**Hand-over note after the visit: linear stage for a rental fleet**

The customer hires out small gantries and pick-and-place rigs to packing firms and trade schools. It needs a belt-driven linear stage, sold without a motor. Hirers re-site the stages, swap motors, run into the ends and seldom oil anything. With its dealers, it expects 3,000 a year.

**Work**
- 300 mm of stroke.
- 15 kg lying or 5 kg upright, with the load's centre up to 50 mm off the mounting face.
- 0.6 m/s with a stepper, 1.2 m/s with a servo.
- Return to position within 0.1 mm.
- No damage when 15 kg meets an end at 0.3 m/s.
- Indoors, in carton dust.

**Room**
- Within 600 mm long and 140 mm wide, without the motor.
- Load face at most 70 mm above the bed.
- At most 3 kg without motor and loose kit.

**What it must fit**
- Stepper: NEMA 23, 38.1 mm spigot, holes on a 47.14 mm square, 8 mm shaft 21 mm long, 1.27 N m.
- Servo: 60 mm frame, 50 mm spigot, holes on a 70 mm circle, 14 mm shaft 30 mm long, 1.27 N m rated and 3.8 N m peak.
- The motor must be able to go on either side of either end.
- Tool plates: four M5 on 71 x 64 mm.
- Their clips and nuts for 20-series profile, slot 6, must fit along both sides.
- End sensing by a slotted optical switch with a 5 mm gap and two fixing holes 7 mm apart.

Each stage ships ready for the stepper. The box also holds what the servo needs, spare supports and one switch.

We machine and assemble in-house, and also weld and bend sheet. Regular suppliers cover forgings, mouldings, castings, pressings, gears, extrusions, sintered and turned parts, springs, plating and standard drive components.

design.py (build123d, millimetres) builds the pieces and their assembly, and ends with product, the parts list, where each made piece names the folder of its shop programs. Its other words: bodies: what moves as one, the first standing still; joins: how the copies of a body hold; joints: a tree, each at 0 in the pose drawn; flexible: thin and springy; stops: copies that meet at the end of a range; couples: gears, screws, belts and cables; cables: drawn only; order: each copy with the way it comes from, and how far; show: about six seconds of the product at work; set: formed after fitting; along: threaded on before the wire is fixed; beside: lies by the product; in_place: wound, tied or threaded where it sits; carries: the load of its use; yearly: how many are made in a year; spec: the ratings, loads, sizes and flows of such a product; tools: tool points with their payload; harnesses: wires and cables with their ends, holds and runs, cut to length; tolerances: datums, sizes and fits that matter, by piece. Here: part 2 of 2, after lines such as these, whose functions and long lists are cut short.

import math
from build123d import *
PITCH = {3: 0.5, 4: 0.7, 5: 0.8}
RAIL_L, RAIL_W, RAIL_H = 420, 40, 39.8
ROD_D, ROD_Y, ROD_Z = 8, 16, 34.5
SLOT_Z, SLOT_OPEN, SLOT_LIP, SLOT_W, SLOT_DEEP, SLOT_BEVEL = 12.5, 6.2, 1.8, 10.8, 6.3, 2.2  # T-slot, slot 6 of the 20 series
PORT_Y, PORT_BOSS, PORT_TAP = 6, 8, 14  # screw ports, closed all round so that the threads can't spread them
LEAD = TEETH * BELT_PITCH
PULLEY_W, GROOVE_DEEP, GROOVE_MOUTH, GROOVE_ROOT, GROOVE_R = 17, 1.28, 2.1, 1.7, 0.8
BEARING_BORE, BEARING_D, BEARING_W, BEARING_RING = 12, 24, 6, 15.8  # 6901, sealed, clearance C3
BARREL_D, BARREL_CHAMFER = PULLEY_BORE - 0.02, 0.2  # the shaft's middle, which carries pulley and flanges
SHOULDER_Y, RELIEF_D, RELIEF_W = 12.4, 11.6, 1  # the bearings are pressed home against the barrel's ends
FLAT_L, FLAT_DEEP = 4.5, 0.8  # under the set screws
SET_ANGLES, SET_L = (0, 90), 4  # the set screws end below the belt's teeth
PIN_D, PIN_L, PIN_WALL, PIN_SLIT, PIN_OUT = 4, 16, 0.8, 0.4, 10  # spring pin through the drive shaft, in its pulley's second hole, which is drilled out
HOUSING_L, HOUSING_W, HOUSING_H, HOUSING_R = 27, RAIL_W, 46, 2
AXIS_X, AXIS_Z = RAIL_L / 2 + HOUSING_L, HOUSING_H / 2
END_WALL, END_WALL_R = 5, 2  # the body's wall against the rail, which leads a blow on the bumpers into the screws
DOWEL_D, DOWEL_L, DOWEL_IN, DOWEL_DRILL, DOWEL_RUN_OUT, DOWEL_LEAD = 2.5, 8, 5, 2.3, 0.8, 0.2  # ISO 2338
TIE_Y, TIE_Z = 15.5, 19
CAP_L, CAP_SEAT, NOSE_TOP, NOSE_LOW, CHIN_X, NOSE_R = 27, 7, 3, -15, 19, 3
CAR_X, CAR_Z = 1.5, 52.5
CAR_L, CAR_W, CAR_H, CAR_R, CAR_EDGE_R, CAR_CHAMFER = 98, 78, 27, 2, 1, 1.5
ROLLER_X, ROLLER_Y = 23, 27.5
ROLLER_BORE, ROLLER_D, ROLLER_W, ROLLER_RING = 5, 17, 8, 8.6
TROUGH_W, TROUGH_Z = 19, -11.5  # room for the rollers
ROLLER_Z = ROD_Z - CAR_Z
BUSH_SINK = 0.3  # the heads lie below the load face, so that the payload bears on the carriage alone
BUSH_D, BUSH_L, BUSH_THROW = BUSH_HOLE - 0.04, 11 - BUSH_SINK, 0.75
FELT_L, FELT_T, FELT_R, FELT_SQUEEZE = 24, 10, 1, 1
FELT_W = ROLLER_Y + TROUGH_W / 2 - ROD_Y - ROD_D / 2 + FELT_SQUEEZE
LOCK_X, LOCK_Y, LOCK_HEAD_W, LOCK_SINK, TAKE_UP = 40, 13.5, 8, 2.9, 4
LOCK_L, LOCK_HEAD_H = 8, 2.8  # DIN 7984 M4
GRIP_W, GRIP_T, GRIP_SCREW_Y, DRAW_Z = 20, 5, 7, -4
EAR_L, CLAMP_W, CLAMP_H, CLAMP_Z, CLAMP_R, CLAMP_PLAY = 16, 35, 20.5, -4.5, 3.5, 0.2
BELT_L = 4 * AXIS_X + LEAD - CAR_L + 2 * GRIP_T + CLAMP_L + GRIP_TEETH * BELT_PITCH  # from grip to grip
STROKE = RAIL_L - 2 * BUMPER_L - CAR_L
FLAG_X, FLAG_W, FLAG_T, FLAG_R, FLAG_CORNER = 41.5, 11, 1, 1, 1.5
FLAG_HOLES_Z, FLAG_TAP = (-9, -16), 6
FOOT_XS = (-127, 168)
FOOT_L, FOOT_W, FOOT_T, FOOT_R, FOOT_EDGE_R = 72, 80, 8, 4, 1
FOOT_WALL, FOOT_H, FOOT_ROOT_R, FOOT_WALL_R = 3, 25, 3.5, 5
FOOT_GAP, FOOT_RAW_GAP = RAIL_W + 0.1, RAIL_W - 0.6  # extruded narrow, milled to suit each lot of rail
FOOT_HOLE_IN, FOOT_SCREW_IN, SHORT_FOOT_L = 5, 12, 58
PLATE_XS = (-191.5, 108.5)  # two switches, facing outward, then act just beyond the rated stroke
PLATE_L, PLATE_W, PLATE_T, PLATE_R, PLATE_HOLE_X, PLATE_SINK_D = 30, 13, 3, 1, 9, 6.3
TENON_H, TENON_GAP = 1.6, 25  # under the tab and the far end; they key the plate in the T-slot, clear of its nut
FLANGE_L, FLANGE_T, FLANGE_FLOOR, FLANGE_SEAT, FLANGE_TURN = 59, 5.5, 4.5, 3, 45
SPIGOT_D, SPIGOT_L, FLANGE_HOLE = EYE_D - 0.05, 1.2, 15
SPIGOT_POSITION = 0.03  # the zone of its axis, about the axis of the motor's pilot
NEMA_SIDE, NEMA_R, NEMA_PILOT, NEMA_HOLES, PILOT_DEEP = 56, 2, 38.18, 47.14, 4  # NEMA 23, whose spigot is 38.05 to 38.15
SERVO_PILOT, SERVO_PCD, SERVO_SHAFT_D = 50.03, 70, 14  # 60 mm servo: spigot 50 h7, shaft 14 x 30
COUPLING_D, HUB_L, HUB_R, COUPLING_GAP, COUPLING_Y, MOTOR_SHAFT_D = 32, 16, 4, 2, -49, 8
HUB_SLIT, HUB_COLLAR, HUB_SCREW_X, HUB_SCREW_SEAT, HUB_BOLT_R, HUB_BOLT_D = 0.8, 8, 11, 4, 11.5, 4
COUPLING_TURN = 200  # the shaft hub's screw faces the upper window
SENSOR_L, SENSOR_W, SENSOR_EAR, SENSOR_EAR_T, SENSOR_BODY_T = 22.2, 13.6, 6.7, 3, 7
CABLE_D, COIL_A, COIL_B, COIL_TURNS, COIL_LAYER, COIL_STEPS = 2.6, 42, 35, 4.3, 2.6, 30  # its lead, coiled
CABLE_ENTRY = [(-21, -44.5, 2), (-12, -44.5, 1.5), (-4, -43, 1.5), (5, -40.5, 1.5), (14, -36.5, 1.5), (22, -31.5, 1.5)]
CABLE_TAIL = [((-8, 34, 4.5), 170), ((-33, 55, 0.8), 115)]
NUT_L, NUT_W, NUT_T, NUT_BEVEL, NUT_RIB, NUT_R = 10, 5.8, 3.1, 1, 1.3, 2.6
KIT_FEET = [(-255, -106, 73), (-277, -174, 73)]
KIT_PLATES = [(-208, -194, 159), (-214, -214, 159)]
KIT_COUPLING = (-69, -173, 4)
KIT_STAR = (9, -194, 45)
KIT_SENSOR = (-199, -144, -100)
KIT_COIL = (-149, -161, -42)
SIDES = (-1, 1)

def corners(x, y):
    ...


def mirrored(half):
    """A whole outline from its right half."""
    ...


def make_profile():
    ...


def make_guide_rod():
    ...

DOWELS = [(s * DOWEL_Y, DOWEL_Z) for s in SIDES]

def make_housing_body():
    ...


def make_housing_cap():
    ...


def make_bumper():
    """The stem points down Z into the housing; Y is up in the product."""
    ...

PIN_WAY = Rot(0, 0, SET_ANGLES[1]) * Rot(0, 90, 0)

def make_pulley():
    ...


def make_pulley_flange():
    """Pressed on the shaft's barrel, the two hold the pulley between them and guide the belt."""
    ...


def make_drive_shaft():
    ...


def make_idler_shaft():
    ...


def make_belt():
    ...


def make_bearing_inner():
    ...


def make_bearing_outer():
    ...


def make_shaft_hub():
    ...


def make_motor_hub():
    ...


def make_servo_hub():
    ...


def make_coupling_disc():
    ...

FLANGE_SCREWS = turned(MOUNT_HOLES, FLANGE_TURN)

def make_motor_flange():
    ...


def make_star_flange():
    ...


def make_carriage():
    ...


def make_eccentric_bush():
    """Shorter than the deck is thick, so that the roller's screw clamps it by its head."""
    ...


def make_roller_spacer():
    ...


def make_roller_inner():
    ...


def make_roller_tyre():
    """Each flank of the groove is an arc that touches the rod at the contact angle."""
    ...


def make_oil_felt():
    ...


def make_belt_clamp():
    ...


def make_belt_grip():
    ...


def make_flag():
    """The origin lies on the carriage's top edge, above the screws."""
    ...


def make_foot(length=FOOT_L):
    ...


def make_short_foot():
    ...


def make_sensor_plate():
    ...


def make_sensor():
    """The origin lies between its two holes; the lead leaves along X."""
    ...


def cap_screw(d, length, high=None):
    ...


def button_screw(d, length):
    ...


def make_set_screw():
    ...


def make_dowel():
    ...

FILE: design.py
def make_pulley_pin():
    """A slotted spring pin, which presses outward in its hole."""
    with BuildPart() as pin:
        Cylinder(PIN_D / 2 + 0.01, PIN_L)
        chamfer(pin.edges().filter_by(GeomType.CIRCLE), PIN_WALL / 2)
        Hole(PIN_D / 2 - PIN_WALL)
        with Locations((PIN_D / 2, 0)):
            Box(PIN_D, PIN_SLIT, 2 * PIN_L, mode=Mode.SUBTRACT)
    return pin.part


def make_slot_nut():
    """Two corners of head and neck are round, so that it turns one way; the neck's other corners stop it."""
    with BuildPart() as nut:
        for length, high in ((NUT_L, -NUT_T), (NUT_W, NUT_RIB)):
            with BuildSketch() as plan:
                Rectangle(NUT_W, length)
                fillet([v for v in plan.vertices() if v.X * v.Y > 0], NUT_R)
            extrude(amount=high)
        with BuildSketch(Plane.YZ):
            Polygon(*mirrored([(NUT_L / 2 - NUT_BEVEL, -NUT_T), (NUT_L / 2, NUT_BEVEL - NUT_T), (NUT_L / 2, NUT_RIB)]), align=None)
        extrude(amount=NUT_W, both=True, mode=Mode.INTERSECT)
        Hole(5 / 2)
    return nut.part


# ---------------------------------------------------------------- places

ALONG_X, TO_NEAR, TO_FAR, FLIP = Rot(0, 90, 0), Rot(90, 0, 0), Rot(-90, 0, 0), Rot(180, 0, 0)
RAIL = Pos(0, 0, FOOT_T)
SHAFT_Z = FOOT_T + AXIS_Z
ENDS = [Pos(AXIS_X, 0, SHAFT_Z), Pos(-AXIS_X, 0, SHAFT_Z) * Rot(0, 0, 180)]  # drive, idler
SHAFTS = [Pos(s * AXIS_X, 0, SHAFT_Z) * TO_NEAR for s in (1, -1)]
SET_SCREWS = [(at, SET_ANGLES[0]) for at in SHAFTS] + [(SHAFTS[1], SET_ANGLES[1])]  # the drive pulley has its pin in the second hole
BEARINGS = [at * side * Pos(0, 0, SHOULDER_Y) for at in SHAFTS for side in (Pos(), FLIP)]
FLANGE = SHAFTS[0] * Pos(0, 0, HOUSING_W / 2) * Rot(0, 0, -FLANGE_TURN)
CAR = RAIL * Pos(CAR_X, 0, CAR_Z)
CLAMPS = [CAR * Rot(0, 0, angle) * Pos(CAR_L / 2, 0, CLAMP_Z) for angle in (0, 180)]
BUSHES = [CAR * Pos(s * ROLLER_X, ROLLER_Y, -BUSH_SINK) * Rot(0, 0, 90 + 90 * s) for s in SIDES]  # at the middle of their throw
ROLLERS = [(s * ROLLER_X, -ROLLER_Y) for s in SIDES] + [(s * (ROLLER_X - BUSH_THROW), ROLLER_Y) for s in SIDES]
ROLLER_SEATS = [CAR * Pos(x, y, ROLLER_Z - ROLLER_W / 2) for x, y in ROLLERS]
FLAG = CAR * Pos(-FLAG_X, -CAR_W / 2)  # at the end away from the motor, where a switch has room for its lead


def on_slot(x, side):
    """On the profile's side, over its T-slot, with Z pointing outward."""
    return RAIL * Pos(x, side * RAIL_W / 2, SLOT_Z) * (TO_NEAR if side < 0 else TO_FAR)


def on_floor(place, z=0):
    return Pos(*place[:2], z) * Rot(0, 0, place[2])


FOOT_SCREWS = [on_slot(x + dx, side) for x in FOOT_XS for dx, side in corners(FOOT_L / 2 - FOOT_SCREW_IN, 1)]
PLATES = [on_slot(x, -1) * Rot(0, 0, angle) for x, angle in zip(PLATE_XS, (0, 180))]
PLATE_SCREWS = [at * Pos(PLATE_HOLE_X, 0) for at in PLATES]
SLOT_NUTS = [at * Pos(0, 0, -SLOT_LIP) for at in FOOT_SCREWS + PLATE_SCREWS]
COUPLINGS = [SHAFTS[0] * Pos(0, 0, -COUPLING_Y) * Rot(0, 0, COUPLING_TURN), on_floor(KIT_COUPLING, HUB_L + COUPLING_GAP / 2) * FLIP]
SHAFT_HUBS = [at * FLIP for at in COUPLINGS]
MOTOR_HUBS = [at * Rot(0, 0, 90) for at in COUPLINGS]
HUB_SCREW_Z = COUPLING_GAP / 2 + HUB_L - HUB_COLLAR / 2
HUB_SCREWS = [hub * Pos(HUB_SCREW_X, HUB_SCREW_SEAT, HUB_SCREW_Z) * TO_FAR for pair in zip(SHAFT_HUBS, MOTOR_HUBS) for hub in pair]

STAR = on_floor(KIT_STAR, FLANGE_L) * FLIP  # it stands on its motor face

if __name__ == "__main__":
    profile, rod, belt = make_profile(), make_guide_rod(), make_belt()
    housing_body, housing_cap, bumper = make_housing_body(), make_housing_cap(), make_bumper()
    pulley, pulley_flange = make_pulley(), make_pulley_flange()
    set_screw, dowel = make_set_screw(), make_dowel()
    bearing_inner, bearing_outer = make_bearing_inner(), make_bearing_outer()
    shaft_hub, coupling_disc = make_shaft_hub(), make_coupling_disc()
    bush, spacer, felt = make_eccentric_bush(), make_roller_spacer(), make_oil_felt()
    roller_inner, roller_tyre = make_roller_inner(), make_roller_tyre()
    clamp, grip = make_belt_clamp(), make_belt_grip()
    foot, short_foot, sensor_plate, slot_nut = make_foot(), make_short_foot(), make_sensor_plate(), make_slot_nut()
    flange_screw, housing_screw, tie_screw = (cap_screw(4, length) for length in (10, 16, 45))
    hub_screw, slot_screw, roller_screw = cap_screw(3, 12), cap_screw(5, 8), cap_screw(5, 20)
    eccentric_screw = cap_screw(5, 16)  # it ends below the bush's hexagon socket
    lock_screw = cap_screw(4, LOCK_L, LOCK_HEAD_H)
    flag_screw, grip_screw, tension_screw = button_screw(3, 6), button_screw(3, 12), button_screw(4, 35)

    assembly = Compound(children=[
        RAIL * profile,  # Profile-1
        *[RAIL * Pos(0, s * ROD_Y, ROD_Z) * ALONG_X * rod for s in SIDES],  # Guide rod
        *[at * housing_body for at in ENDS],  # Housing body
        *[at * housing_cap for at in ENDS],  # Housing cap
        *[at * Pos(-DOWEL_IN, y, z) * ALONG_X * dowel for at in ENDS for y, z in DOWELS],  # Dowel
        *[at * Pos(END_WALL - HOUSING_L, s * PORT_Y) * ALONG_X * housing_screw for at in ENDS for s in SIDES],  # Body screw
        *[at * Pos(CAP_SEAT, s * TIE_Y, TIE_Z) * ALONG_X * housing_screw for at in ENDS for s in SIDES],  # Cap screw
        *[at * Pos(CAP_SEAT, s * TIE_Y, -TIE_Z) * ALONG_X * tie_screw for at in ENDS for s in SIDES],  # Tie screw
        *[at * Pos(-HOUSING_L, s * TIE_Y, TIE_Z) * TO_NEAR * Rot(0, -90, 0) * bumper for at in ENDS for s in SIDES],  # Bumper
        SHAFTS[0] * make_drive_shaft(),  # Drive shaft-1
        SHAFTS[1] * make_idler_shaft(),  # Idler shaft-1
        *[at * pulley for at in SHAFTS],  # Pulley
        *[at * Rot(0, 0, a) * Pos(BARREL_D / 2 - FLAT_DEEP + SET_L, 0) * ALONG_X * set_screw for at, a in SET_SCREWS],  # Pulley set screw
        SHAFTS[0] * PIN_WAY * Pos(0, 0, PIN_OUT - PIN_L / 2) * make_pulley_pin(),  # Pulley pin-1
        *[at * side * Pos(0, 0, PULLEY_W / 2) * pulley_flange for at in SHAFTS for side in (Pos(), FLIP)],  # Pulley flange
        *[at * bearing_inner for at in BEARINGS],  # Bearing inner ring
        *[at * bearing_outer for at in BEARINGS],  # Bearing outer ring
        Pos(0, 0, SHAFT_Z) * TO_NEAR * belt,  # Belt-1
        FLANGE * make_motor_flange(),  # Motor flange-1
        *[FLANGE * Pos(x, y, FLANGE_SEAT) * flange_screw for x, y in FLANGE_SCREWS],  # Flange screw
        SHAFT_HUBS[0] * shaft_hub,  # Coupling shaft hub-1
        MOTOR_HUBS[0] * make_motor_hub(),  # Coupling motor hub-1
        COUPLINGS[0] * coupling_disc,  # Coupling disc-1
        SHAFT_HUBS[1] * shaft_hub,  # Servo coupling shaft hub-1
        MOTOR_HUBS[1] * make_servo_hub(),  # Servo coupling motor hub-1
        COUPLINGS[1] * coupling_disc,  # Servo coupling disc-1
        *[at * hub_screw for at in HUB_SCREWS],  # Coupling screw
        CAR * make_carriage(),  # Carriage-1
        *[at * bush for at in BUSHES],  # Eccentric bush
        *[CAR * Pos(x, y, TROUGH_Z) * FLIP * spacer for x, y in ROLLERS],  # Roller spacer
        *[at * roller_inner for at in ROLLER_SEATS],  # Roller inner ring
        *[at * roller_tyre for at in ROLLER_SEATS],  # Roller
        *[at * FLIP * roller_screw for at in ROLLER_SEATS[:2]],  # Roller screw
        *[at * FLIP * eccentric_screw for at in ROLLER_SEATS[2:]],  # Eccentric roller screw
        *[CAR * Pos(0, s * (ROLLER_Y + TROUGH_W / 2 - FELT_W / 2), TROUGH_Z - FELT_T) * felt for s in SIDES],  # Oil felt
        *[at * clamp for at in CLAMPS],  # Belt clamp
        *[at * grip for at in CLAMPS],  # Belt grip
        *[at * Pos(0, s * GRIP_SCREW_Y, DRAW_Z) * ALONG_X * grip_screw for at in CLAMPS for s in SIDES],  # Grip screw
        *[at * Pos(0, 0, DRAW_Z) * ALONG_X * tension_screw for at in CLAMPS],  # Tension screw
        *[CAR * Pos(x, y, -LOCK_SINK) * lock_screw for x, y in corners(LOCK_X, LOCK_Y)],  # Lock screw
        FLAG * make_flag(),  # Flag-1
        *[FLAG * Pos(0, -FLAG_T, z) * TO_NEAR * flag_screw for z in FLAG_HOLES_Z],  # Flag screw
        *[Pos(x, 0) * foot for x in FOOT_XS],  # Foot
        *[at * sensor_plate for at in PLATES],  # Sensor plate
        *[at * slot_nut for at in SLOT_NUTS],  # Slot nut
        *[at * Pos(0, 0, (FOOT_GAP - RAIL_W) / 2 + FOOT_WALL) * slot_screw for at in FOOT_SCREWS],  # Slot screw
        *[at * Pos(0, 0, PLATE_T) * slot_screw for at in PLATE_SCREWS],  # Slot screw
        *[on_floor(place) * short_foot for place in KIT_FEET],  # Short foot
        *[on_floor(place, TENON_H) * sensor_plate for place in KIT_PLATES],  # Sensor plate
        STAR * make_star_flange(),  # Star flange-1
        on_floor(KIT_SENSOR) * make_sensor(),  # Sensor-1
    ])


# ---------------------------------------------------------------- product

def copies(name, *numbers):
    return [f"{name}-{n}" for n in numbers]


def made(folder, material, finish):
    return {"folder": folder, "material": material, "finish": finish}


def put(names, way, travel):
    return {"put": names, "from": list(way), "travel": travel}


def outward(place):
    return [round(v, 4) for v in place.z_axis.direction]


def inward(place):
    return outward(place * FLIP)


PX, NX, PY, NY, PZ, NZ = (1, 0, 0), (-1, 0, 0), (0, 1, 0), (0, -1, 0), (0, 0, 1), (0, 0, -1)
EXTRUDED, CAST = "aluminium 6063-T6", "aluminium A380"
BLACK, COATED, BRIGHT = "#1c1c1e anodised aluminium", "#1c1c1e paint", "stainless steel"
COUPLING, SERVO_COUPLING = (f"single-disc clamp coupling 32 x 34, bores {BEARING_BORE} and {bore}, {torque} N m"
                            for bore, torque in ((MOTOR_SHAFT_D, 2.5), (SERVO_SHAFT_D, 5)))
ROLLER = "track roller bearing 5 x 17 x 8, double row, sealed, gothic-arch groove for an 8 mm rod, static 820 N"
HUB = {"material": "aluminium 6061-T6", "finish": "#3f6f5a anodised aluminium",
       "threads": [{"male": False, "d": 3, "pitch": PITCH[3], "from": [HUB_SCREW_X, -HUB_SLIT / 2, HUB_SCREW_Z], "to": [HUB_SCREW_X, -10, HUB_SCREW_Z]}]}
DISC = {"material": "stainless steel 304", "finish": BRIGHT, "grams": 8}
TRAVEL = [-STROKE / 2 - CAR_X, STROKE / 2 - CAR_X]
LOAD_FACE = [CAR_X, 0, FOOT_T + CAR_Z]
RATED_STROKE, PAYLOAD, UPRIGHT_PAYLOAD = 300, 15, 5  # mm; kg lying, kg upright
MOTOR_TORQUE, SERVO_PEAK = 1.27, 3.8  # N m of the motor that the user fits: rated, and a 400 W servo's peak


def shaft_parts(name, n):
    pair = (2 * n - 1, 2 * n)
    return [name, f"Pulley-{n}", f"Pulley set screw-{n}", ("Pulley pin-1", "Pulley set screw-3")[n - 1], *copies("Pulley flange", *pair), *copies("Bearing inner ring", *pair)]


def coupling_parts(n):
    return [f"{('Coupling', 'Servo coupling')[n - 1]} {part}-1" for part in ("shaft hub", "disc", "motor hub")]


def grip_steps(n, way):
    # The belt's end is laid on the grip's teeth above the rail; the grip is then lowered, slid into its clamp and drawn home
    return [{"put": [f"Belt grip-{n}"], "path": [[30 * v for v in way], [0, 0, 40]]},
            put(copies("Grip screw", 2 * n - 1, 2 * n), way, 16), put([f"Tension screw-{n}"], way, 40)]


def nut_steps():
    return [{**put([f"Slot nut-{n}"], outward(at), 10), "turn": {"at": rounded_point(at), "axis": outward(at), "angle": 90}} for n, at in enumerate(SLOT_NUTS, 1)]


def end_steps(shaft_name, n, way):
    near, far = 2 * n - 1, 2 * n
    back = [-v for v in way]
    return [{"group": f"housing {n}", "steps": [
                {"put": [f"Housing body-{n}"]}, put(copies("Dowel", near, far), way, 10), put(copies("Bumper", near, far), back, 10)]},
            put([f"@housing {n}"], way, 20), put(copies("Body screw", near, far), way, 40),
            {"group": f"shaft {n}", "steps": [
                {"put": [shaft_name]}, put([f"Pulley flange-{near}"], NY, 45), put([f"Pulley-{n}"], PY, 30), put([f"Pulley flange-{far}"], PY, 15),
                put([f"Pulley set screw-{n}"], PX, 10), put(["Pulley pin-1"], PZ, 25) if n == 1 else put(["Pulley set screw-3"], PZ, 10),
                put([f"Bearing inner ring-{near}", f"Bearing outer ring-{near}"], NY, 45),
                put([f"Bearing inner ring-{far}", f"Bearing outer ring-{far}"], PY, 15)]},
            put([f"@shaft {n}"], way, 20)]


def cap_steps(n, way):
    pair = (2 * n - 1, 2 * n)
    return [put([f"Housing cap-{n}"], way, 20), put(copies("Cap screw", *pair) + copies("Tie screw", *pair), way, 70)]


def coil_point(turn):
    lap = CABLE_D + 0.4
    less = lap * min(turn, 2 * COIL_LAYER - turn)
    angle = 2 * math.pi * turn - math.pi / 4
    z = CABLE_D / 2 + 0.2 + lap * min(max(4 * (turn - COIL_LAYER) + 1, 0), 1)
    return rounded_point(on_floor(KIT_COIL) * Pos((COIL_A - less) * math.cos(angle), (COIL_B - less) * math.sin(angle), z))


def rounded_point(place):
    return [round(v, 2) for v in place.position]


CABLE_START = on_floor(KIT_SENSOR) * Pos(SENSOR_L - SENSOR_EAR / 2, 0, SENSOR_BODY_T / 2) * ALONG_X
CABLE_STRIP, CABLE_END = (on_floor(KIT_COIL) * Pos(*at) * Rot(0, 0, angle) * ALONG_X for at, angle in CABLE_TAIL)
CABLE_WAY = [rounded_point(on_floor(KIT_COIL) * Pos(*at)) for at in CABLE_ENTRY] + [coil_point(k / COIL_STEPS) for k in range(round(COIL_STEPS * COIL_TURNS))]
CABLE_LINE = [rounded_point(CABLE_START), *CABLE_WAY, rounded_point(CABLE_STRIP)]
CABLE_L = round(1.01 * sum(math.dist(a, b) for a, b in zip(CABLE_LINE, CABLE_LINE[1:])))
CABLE_CORES = [("+24V", "brown", 0.035), ("OUT", "black", 0.1), ("0V", "blue", 0.135)]


def flange_tolerances(pilot):
    """The single-disc coupling takes almost no offset, so the spigot runs true to the motor's face and pilot."""
    bore = [0, pilot / 2, FLANGE_L - PILOT_DEEP / 2]
    return {"datums": [[0, NEMA_SIDE / 2, FLANGE_L], bore],
            "features": [{"at": bore, "size": "H7"}, {"at": [0, SPIGOT_D / 2, -SPIGOT_L / 2], "size": "js8", "position": SPIGOT_POSITION}]}


def coupling_steps(n, way):
    screws = [put([f"Coupling screw-{k}"], outward(HUB_SCREWS[k - 1]), 25) for k in (2 * n - 1, 2 * n)]
    return [{"group": f"coupling {n}", "steps": [{"put": coupling_parts(n)}, *screws]}, put([f"@coupling {n}"], way, 50)]


product = {
    "name": "Belt-driven linear stage, 40 mm profile, 300 mm stroke",
    "yearly": 3000,
    "pieces": {
        "Profile": {**made("profile", EXTRUDED, "#c2b09c anodised aluminium"), "set": True},
        "Guide rod": made("guide_rod", "hardened shaft steel", "chrome"),
        "Housing body": made("housing_body", CAST, COATED),
        "Housing cap": made("housing_cap", CAST, COATED),
        "Bumper": made("bumper", "TPU", "#f87428 plastic"),
        "Drive shaft": made("drive_shaft", "stainless steel 303", BRIGHT),
        "Idler shaft": made("idler_shaft", "stainless steel 303", BRIGHT),
        "Pulley": made("pulley", EXTRUDED, "aluminium"),
        "Pulley flange": made("pulley_flange", "aluminium 6061-T6", "aluminium"),
        "Motor flange": made("motor_flange", CAST, COATED),
        "Star flange": made("star_flange", CAST, COATED),
        "Carriage": made("carriage", "aluminium 6061-T6", BLACK),
        "Eccentric bush": made("eccentric_bush", "stainless steel 303", BRIGHT),
        "Roller spacer": made("roller_spacer", "stainless steel 303", BRIGHT),
        "Oil felt": made("oil_felt", "felt", "felt"),
        "Belt clamp": made("belt_clamp", "aluminium 6061-T6", BLACK),
        "Belt grip": made("belt_grip", EXTRUDED, BLACK),
        "Flag": made("flag", "stainless steel 304", BRIGHT),
        "Foot": made("foot", EXTRUDED, BLACK),
        "Short foot": made("short_foot", EXTRUDED, BLACK),
        "Sensor plate": made("sensor_plate", EXTRUDED, "#0a86c0 anodised aluminium"),
        "Belt": {"bought": f"timing belt HTD 3M, 15 wide, open, {BELT_L:g} long, polyurethane with steel cords",
                 "material": "rubber", "finish": "black rubber", "grams": 40, "flexible": True},
        "Bearing inner ring": {"bought": "BEARING 6901"},
        "Bearing outer ring": {"bought": "BEARING 6901"},
        "Roller inner ring": {"bought": ROLLER, "material": "bearing steel 100Cr6", "finish": "steel", "grams": 2.4},
        "Roller": {"bought": ROLLER, "material": "bearing steel 100Cr6", "finish": "steel", "grams": 7},
        "Coupling shaft hub": {"bought": COUPLING, **HUB, "grams": 25},
        "Coupling motor hub": {"bought": COUPLING, **HUB, "grams": 27},
        "Coupling disc": {"bought": COUPLING, **DISC},
        "Servo coupling shaft hub": {"bought": SERVO_COUPLING, **HUB, "grams": 25},
        "Servo coupling motor hub": {"bought": SERVO_COUPLING, **HUB, "grams": 23},
        "Servo coupling disc": {"bought": SERVO_COUPLING, **DISC},
        "Sensor": {"bought": "slotted optical sensor, 5 mm gap, 5 to 24 V DC, NPN, with lead", "material": "ABS", "finish": "black plastic", "grams": 4},
        "Slot nut": {"bought": "hammer nut for profile 20, slot 6, M5, steel", "material": "mild steel", "finish": "zinc steel", "grams": 1.0,
                     "threads": [{"male": False, "d": 5, "pitch": PITCH[5], "from": [0, 0, NUT_RIB], "to": [0, 0, -NUT_T]}]},
        # The set screws and the screws of rollers, grips, flag and motor flange go in with medium threadlocker
        "Slot screw": {"bought": "ISO4762 M5x8", "finish": BRIGHT},
        "Flange screw": {"bought": "ISO4762 M4x10", "finish": "blackened steel"},
        "Body screw": {"bought": "ISO4762 M4x16", "finish": BRIGHT},
        "Cap screw": {"bought": "ISO4762 M4x16", "finish": BRIGHT},
        "Tie screw": {"bought": "ISO4762 M4x45", "finish": BRIGHT},
        "Coupling screw": {"bought": "ISO4762 M3x12", "finish": "blackened steel"},
        "Roller screw": {"bought": "ISO4762 M5x20", "finish": BRIGHT},
        "Eccentric roller screw": {"bought": "ISO4762 M5x16", "finish": BRIGHT},
        "Flag screw": {"bought": "ISO7380 M3x6", "finish": BRIGHT},
        "Grip screw": {"bought": "ISO7380 M3x12", "finish": BRIGHT},
        "Lock screw": {"bought": "low head socket screw DIN 7984 M4x8", "material": "stainless steel 304", "finish": BRIGHT, "grams": 1.4,
                       "threads": [{"male": True, "d": 4, "pitch": PITCH[4], "from": [0, 0, 0], "to": [0, 0, -LOCK_L]}]},
        "Tension screw": {"bought": "ISO7380 M4x35", "finish": BRIGHT},
        "Pulley set screw": {"bought": f"ISO4026 M4x{SET_L}"},
        "Dowel": {"bought": f"ISO2338 {DOWEL_D}x{DOWEL_L}"},
        "Pulley pin": {"bought": f"slotted spring pin ISO 8752 {PIN_D}x{PIN_L}, stainless", "material": "stainless steel 304", "finish": BRIGHT, "grams": 0.95},
    },
    "bodies": {
        "frame": ["Profile-1"],
        "carriage": ["Carriage-1", "Flag-1", *copies("Roller screw", 1, 2), *copies("Eccentric roller screw", 1, 2),
                     *[c for name in ("Eccentric bush", "Oil felt", "Belt clamp", "Belt grip", "Tension screw", "Flag screw") for c in copies(name, 1, 2)],
                     *[c for name in ("Roller spacer", "Roller inner ring", "Grip screw", "Lock screw") for c in copies(name, 1, 2, 3, 4)]],
        "drive shaft": shaft_parts("Drive shaft-1", 1) + coupling_parts(1) + copies("Coupling screw", 1, 2),
        "idler shaft": shaft_parts("Idler shaft-1", 2),
        **{f"roller {n}": [f"Roller-{n}"] for n in (1, 2, 3, 4)},
    },
    "joins": [
        *[[rod_name, "Profile-1", "crimp"] for rod_name in copies("Guide rod", 1, 2)],
        *[[f"{name}-{n}", f"Housing body-{(n + 1) // 2}", "press"] for name in ("Bumper", "Dowel") for n in (1, 2, 3, 4)],
        *[[felt_name, "Carriage-1", "glue"] for felt_name in copies("Oil felt", 1, 2)],
        *[[c, "Drive shaft-1", "press"] for name in ("Bearing inner ring", "Pulley flange") for c in copies(name, 1, 2)],
        *[[c, "Idler shaft-1", "press"] for name in ("Bearing inner ring", "Pulley flange") for c in copies(name, 3, 4)],
        ["Coupling shaft hub-1", "Drive shaft-1", "clamp"],
        *[["Pulley pin-1", c, "press"] for c in ("Drive shaft-1", "Pulley-1")],
    ],
    "joints": [
        {"name": "travel", "type": "slide", "on": "frame", "moves": "carriage", "at": LOAD_FACE, "axis": PX, "range": TRAVEL},
        {"name": "drive", "type": "hinge", "on": "frame", "moves": "drive shaft", "at": [AXIS_X, 0, SHAFT_Z], "axis": PY},
        {"name": "idler", "type": "hinge", "on": "frame", "moves": "idler shaft", "at": [-AXIS_X, 0, SHAFT_Z], "axis": PY},
        *[{"name": f"roller {n}", "type": "hinge", "on": "carriage", "moves": f"roller {n}", "at": [CAR_X + x, y, FOOT_T + ROD_Z], "axis": PZ}
          for n, (x, y) in enumerate(ROLLERS, 1)],
    ],
    "stops": [{"joint": "travel", "at": TRAVEL[0], "between": ["Carriage-1", "Bumper-3"]},
              {"joint": "travel", "at": TRAVEL[1], "between": ["Carriage-1", "Bumper-1"]}],
    "couples": [
        {"follows": "drive", "drive": "travel", "ratio": 360 / LEAD, "between": ["Pulley-1", "Belt grip-1"], "belt": "Belt-1"},
        {"follows": "idler", "drive": "drive", "between": ["Pulley-2", "Pulley-1"], "belt": "Belt-1"},
        *[{"follows": f"roller {n}", "drive": "travel", "between": [f"Roller-{n}", f"Guide rod-{(n + 1) // 2}"], "friction": True} for n in (1, 2, 3, 4)],
    ],
    "order": [
        {"put": ["Profile-1"]},
        put(["Guide rod-1"], NY, 15), put(["Guide rod-2"], PY, 15),
        {"group": "carriage", "steps": [
            {"put": ["Carriage-1"]}, put(copies("Eccentric bush", 1, 2), PZ, 15), put(copies("Roller spacer", 1, 2, 3, 4), NZ, 20),
            *[put([f"Roller inner ring-{n}", f"Roller-{n}"], NZ, 20) for n in (1, 2, 3, 4)],
            put(copies("Roller screw", 1, 2) + copies("Eccentric roller screw", 1, 2), NZ, 30), put(copies("Oil felt", 1, 2), NZ, 20),
            put(copies("Belt clamp", 1, 2), NZ, 30), put(copies("Lock screw", 1, 2, 3, 4), PZ, 15)]},  # locked once the belt is tensioned
        put(["@carriage"], PX, 270),
        *end_steps("Drive shaft-1", 1, PX), *end_steps("Idler shaft-1", 2, NX),
        {"put": ["Belt-1"], "in_place": "threaded"},
        *cap_steps(1, PX), *cap_steps(2, NX),
        *grip_steps(1, PX), *grip_steps(2, NX),
        put(["Motor flange-1"], NY, 60), put(copies("Flange screw", 1, 2, 3), NY, 70),
        *coupling_steps(1, NY),
        *nut_steps(),
        put(copies("Foot", 1, 2), NZ, 25),
        put(copies("Sensor plate", 1, 2), NY, 10),
        put(copies("Slot screw", 1, 3, 5, 7, 9, 10), NY, 30), put(copies("Slot screw", 2, 4, 6, 8), PY, 30),
        put(["Flag-1"], NY, 15), put(copies("Flag screw", 1, 2), NY, 15),
        put([*copies("Short foot", 1, 2), *copies("Sensor plate", 3, 4), "Star flange-1", "Sensor-1"], PZ, 30),
        *coupling_steps(2, PZ),
    ],
    "beside": [*copies("Short foot", 1, 2), *copies("Sensor plate", 3, 4), "Star flange-1", "Sensor-1", *coupling_parts(2), *copies("Coupling screw", 3, 4)],
    # No motor, driver or supply comes with the axis. The user's controller feeds the sensor, 5 to 24 V DC at 35 mA,
    # and reads its NPN output, 100 mA at most, through this lead.
    "harnesses": [{
        "name": "Sensor lead",
        "ends": {"sensor": {"on": "Sensor-1", "by": "lead", "at": CABLE_LINE[0], "out": outward(CABLE_START)},
                 "jacket": {"by": "strip", "at": CABLE_LINE[-1], "along": inward(CABLE_STRIP)},
                 "controller": {"by": "open", "at": rounded_point(CABLE_END), "out": inward(CABLE_END), "pitch": 1.5}},
        "runs": [{"via": ["sensor", CABLE_L, *CABLE_WAY, "jacket"], "dressed": True}, ["jacket", 36, "controller"]],
        "cables": [{"kind": "3x0.08 PVC cable", "d": CABLE_D, "from": "sensor", "to": "jacket",
                    "cores": [[net, str(k), str(k), colour, amps] for k, (net, colour, amps) in enumerate(CABLE_CORES, 1)]}],
        "wires": [[net, f"jacket.{k}", f"controller.{k}", f"AWG28 {colour}", amps] for k, (net, colour, amps) in enumerate(CABLE_CORES, 1)],
    }],
    "show": [{"move": {"travel": x}, "seconds": seconds} for x, seconds in ((145, 1.2), (-148, 2), (75, 1.6), (0, 1.2))],
    "tools": [{"on": "Carriage-1", "at": LOAD_FACE, "payload_kg": PAYLOAD}],
    "carries": [{"on": ["Carriage-1"], "newtons": 10 * PAYLOAD}],
    "tolerances": {"Motor flange": flange_tolerances(NEMA_PILOT), "Star flange": flange_tolerances(SERVO_PILOT)},
    "spec": {
        "grams": 2400,
        "mates": [["Motor flange-1", "NEMA 23"], ["Star flange-1", f"PCD {SERVO_PCD}"], ["Carriage-1", "M5"]],
        "work": [{"drive": "drive", "by": "motor", "out": "travel", "travel": RATED_STROKE, "newtons": 10 * UPRIGHT_PAYLOAD, "rated": 1000 * MOTOR_TORQUE}],
        "loads": [{"on": "Carriage-1", "newtons": 10 * PAYLOAD, "way": NZ, "at": LOAD_FACE}, {"joint": "drive", "newton_metres": SERVO_PEAK}],
    },
}
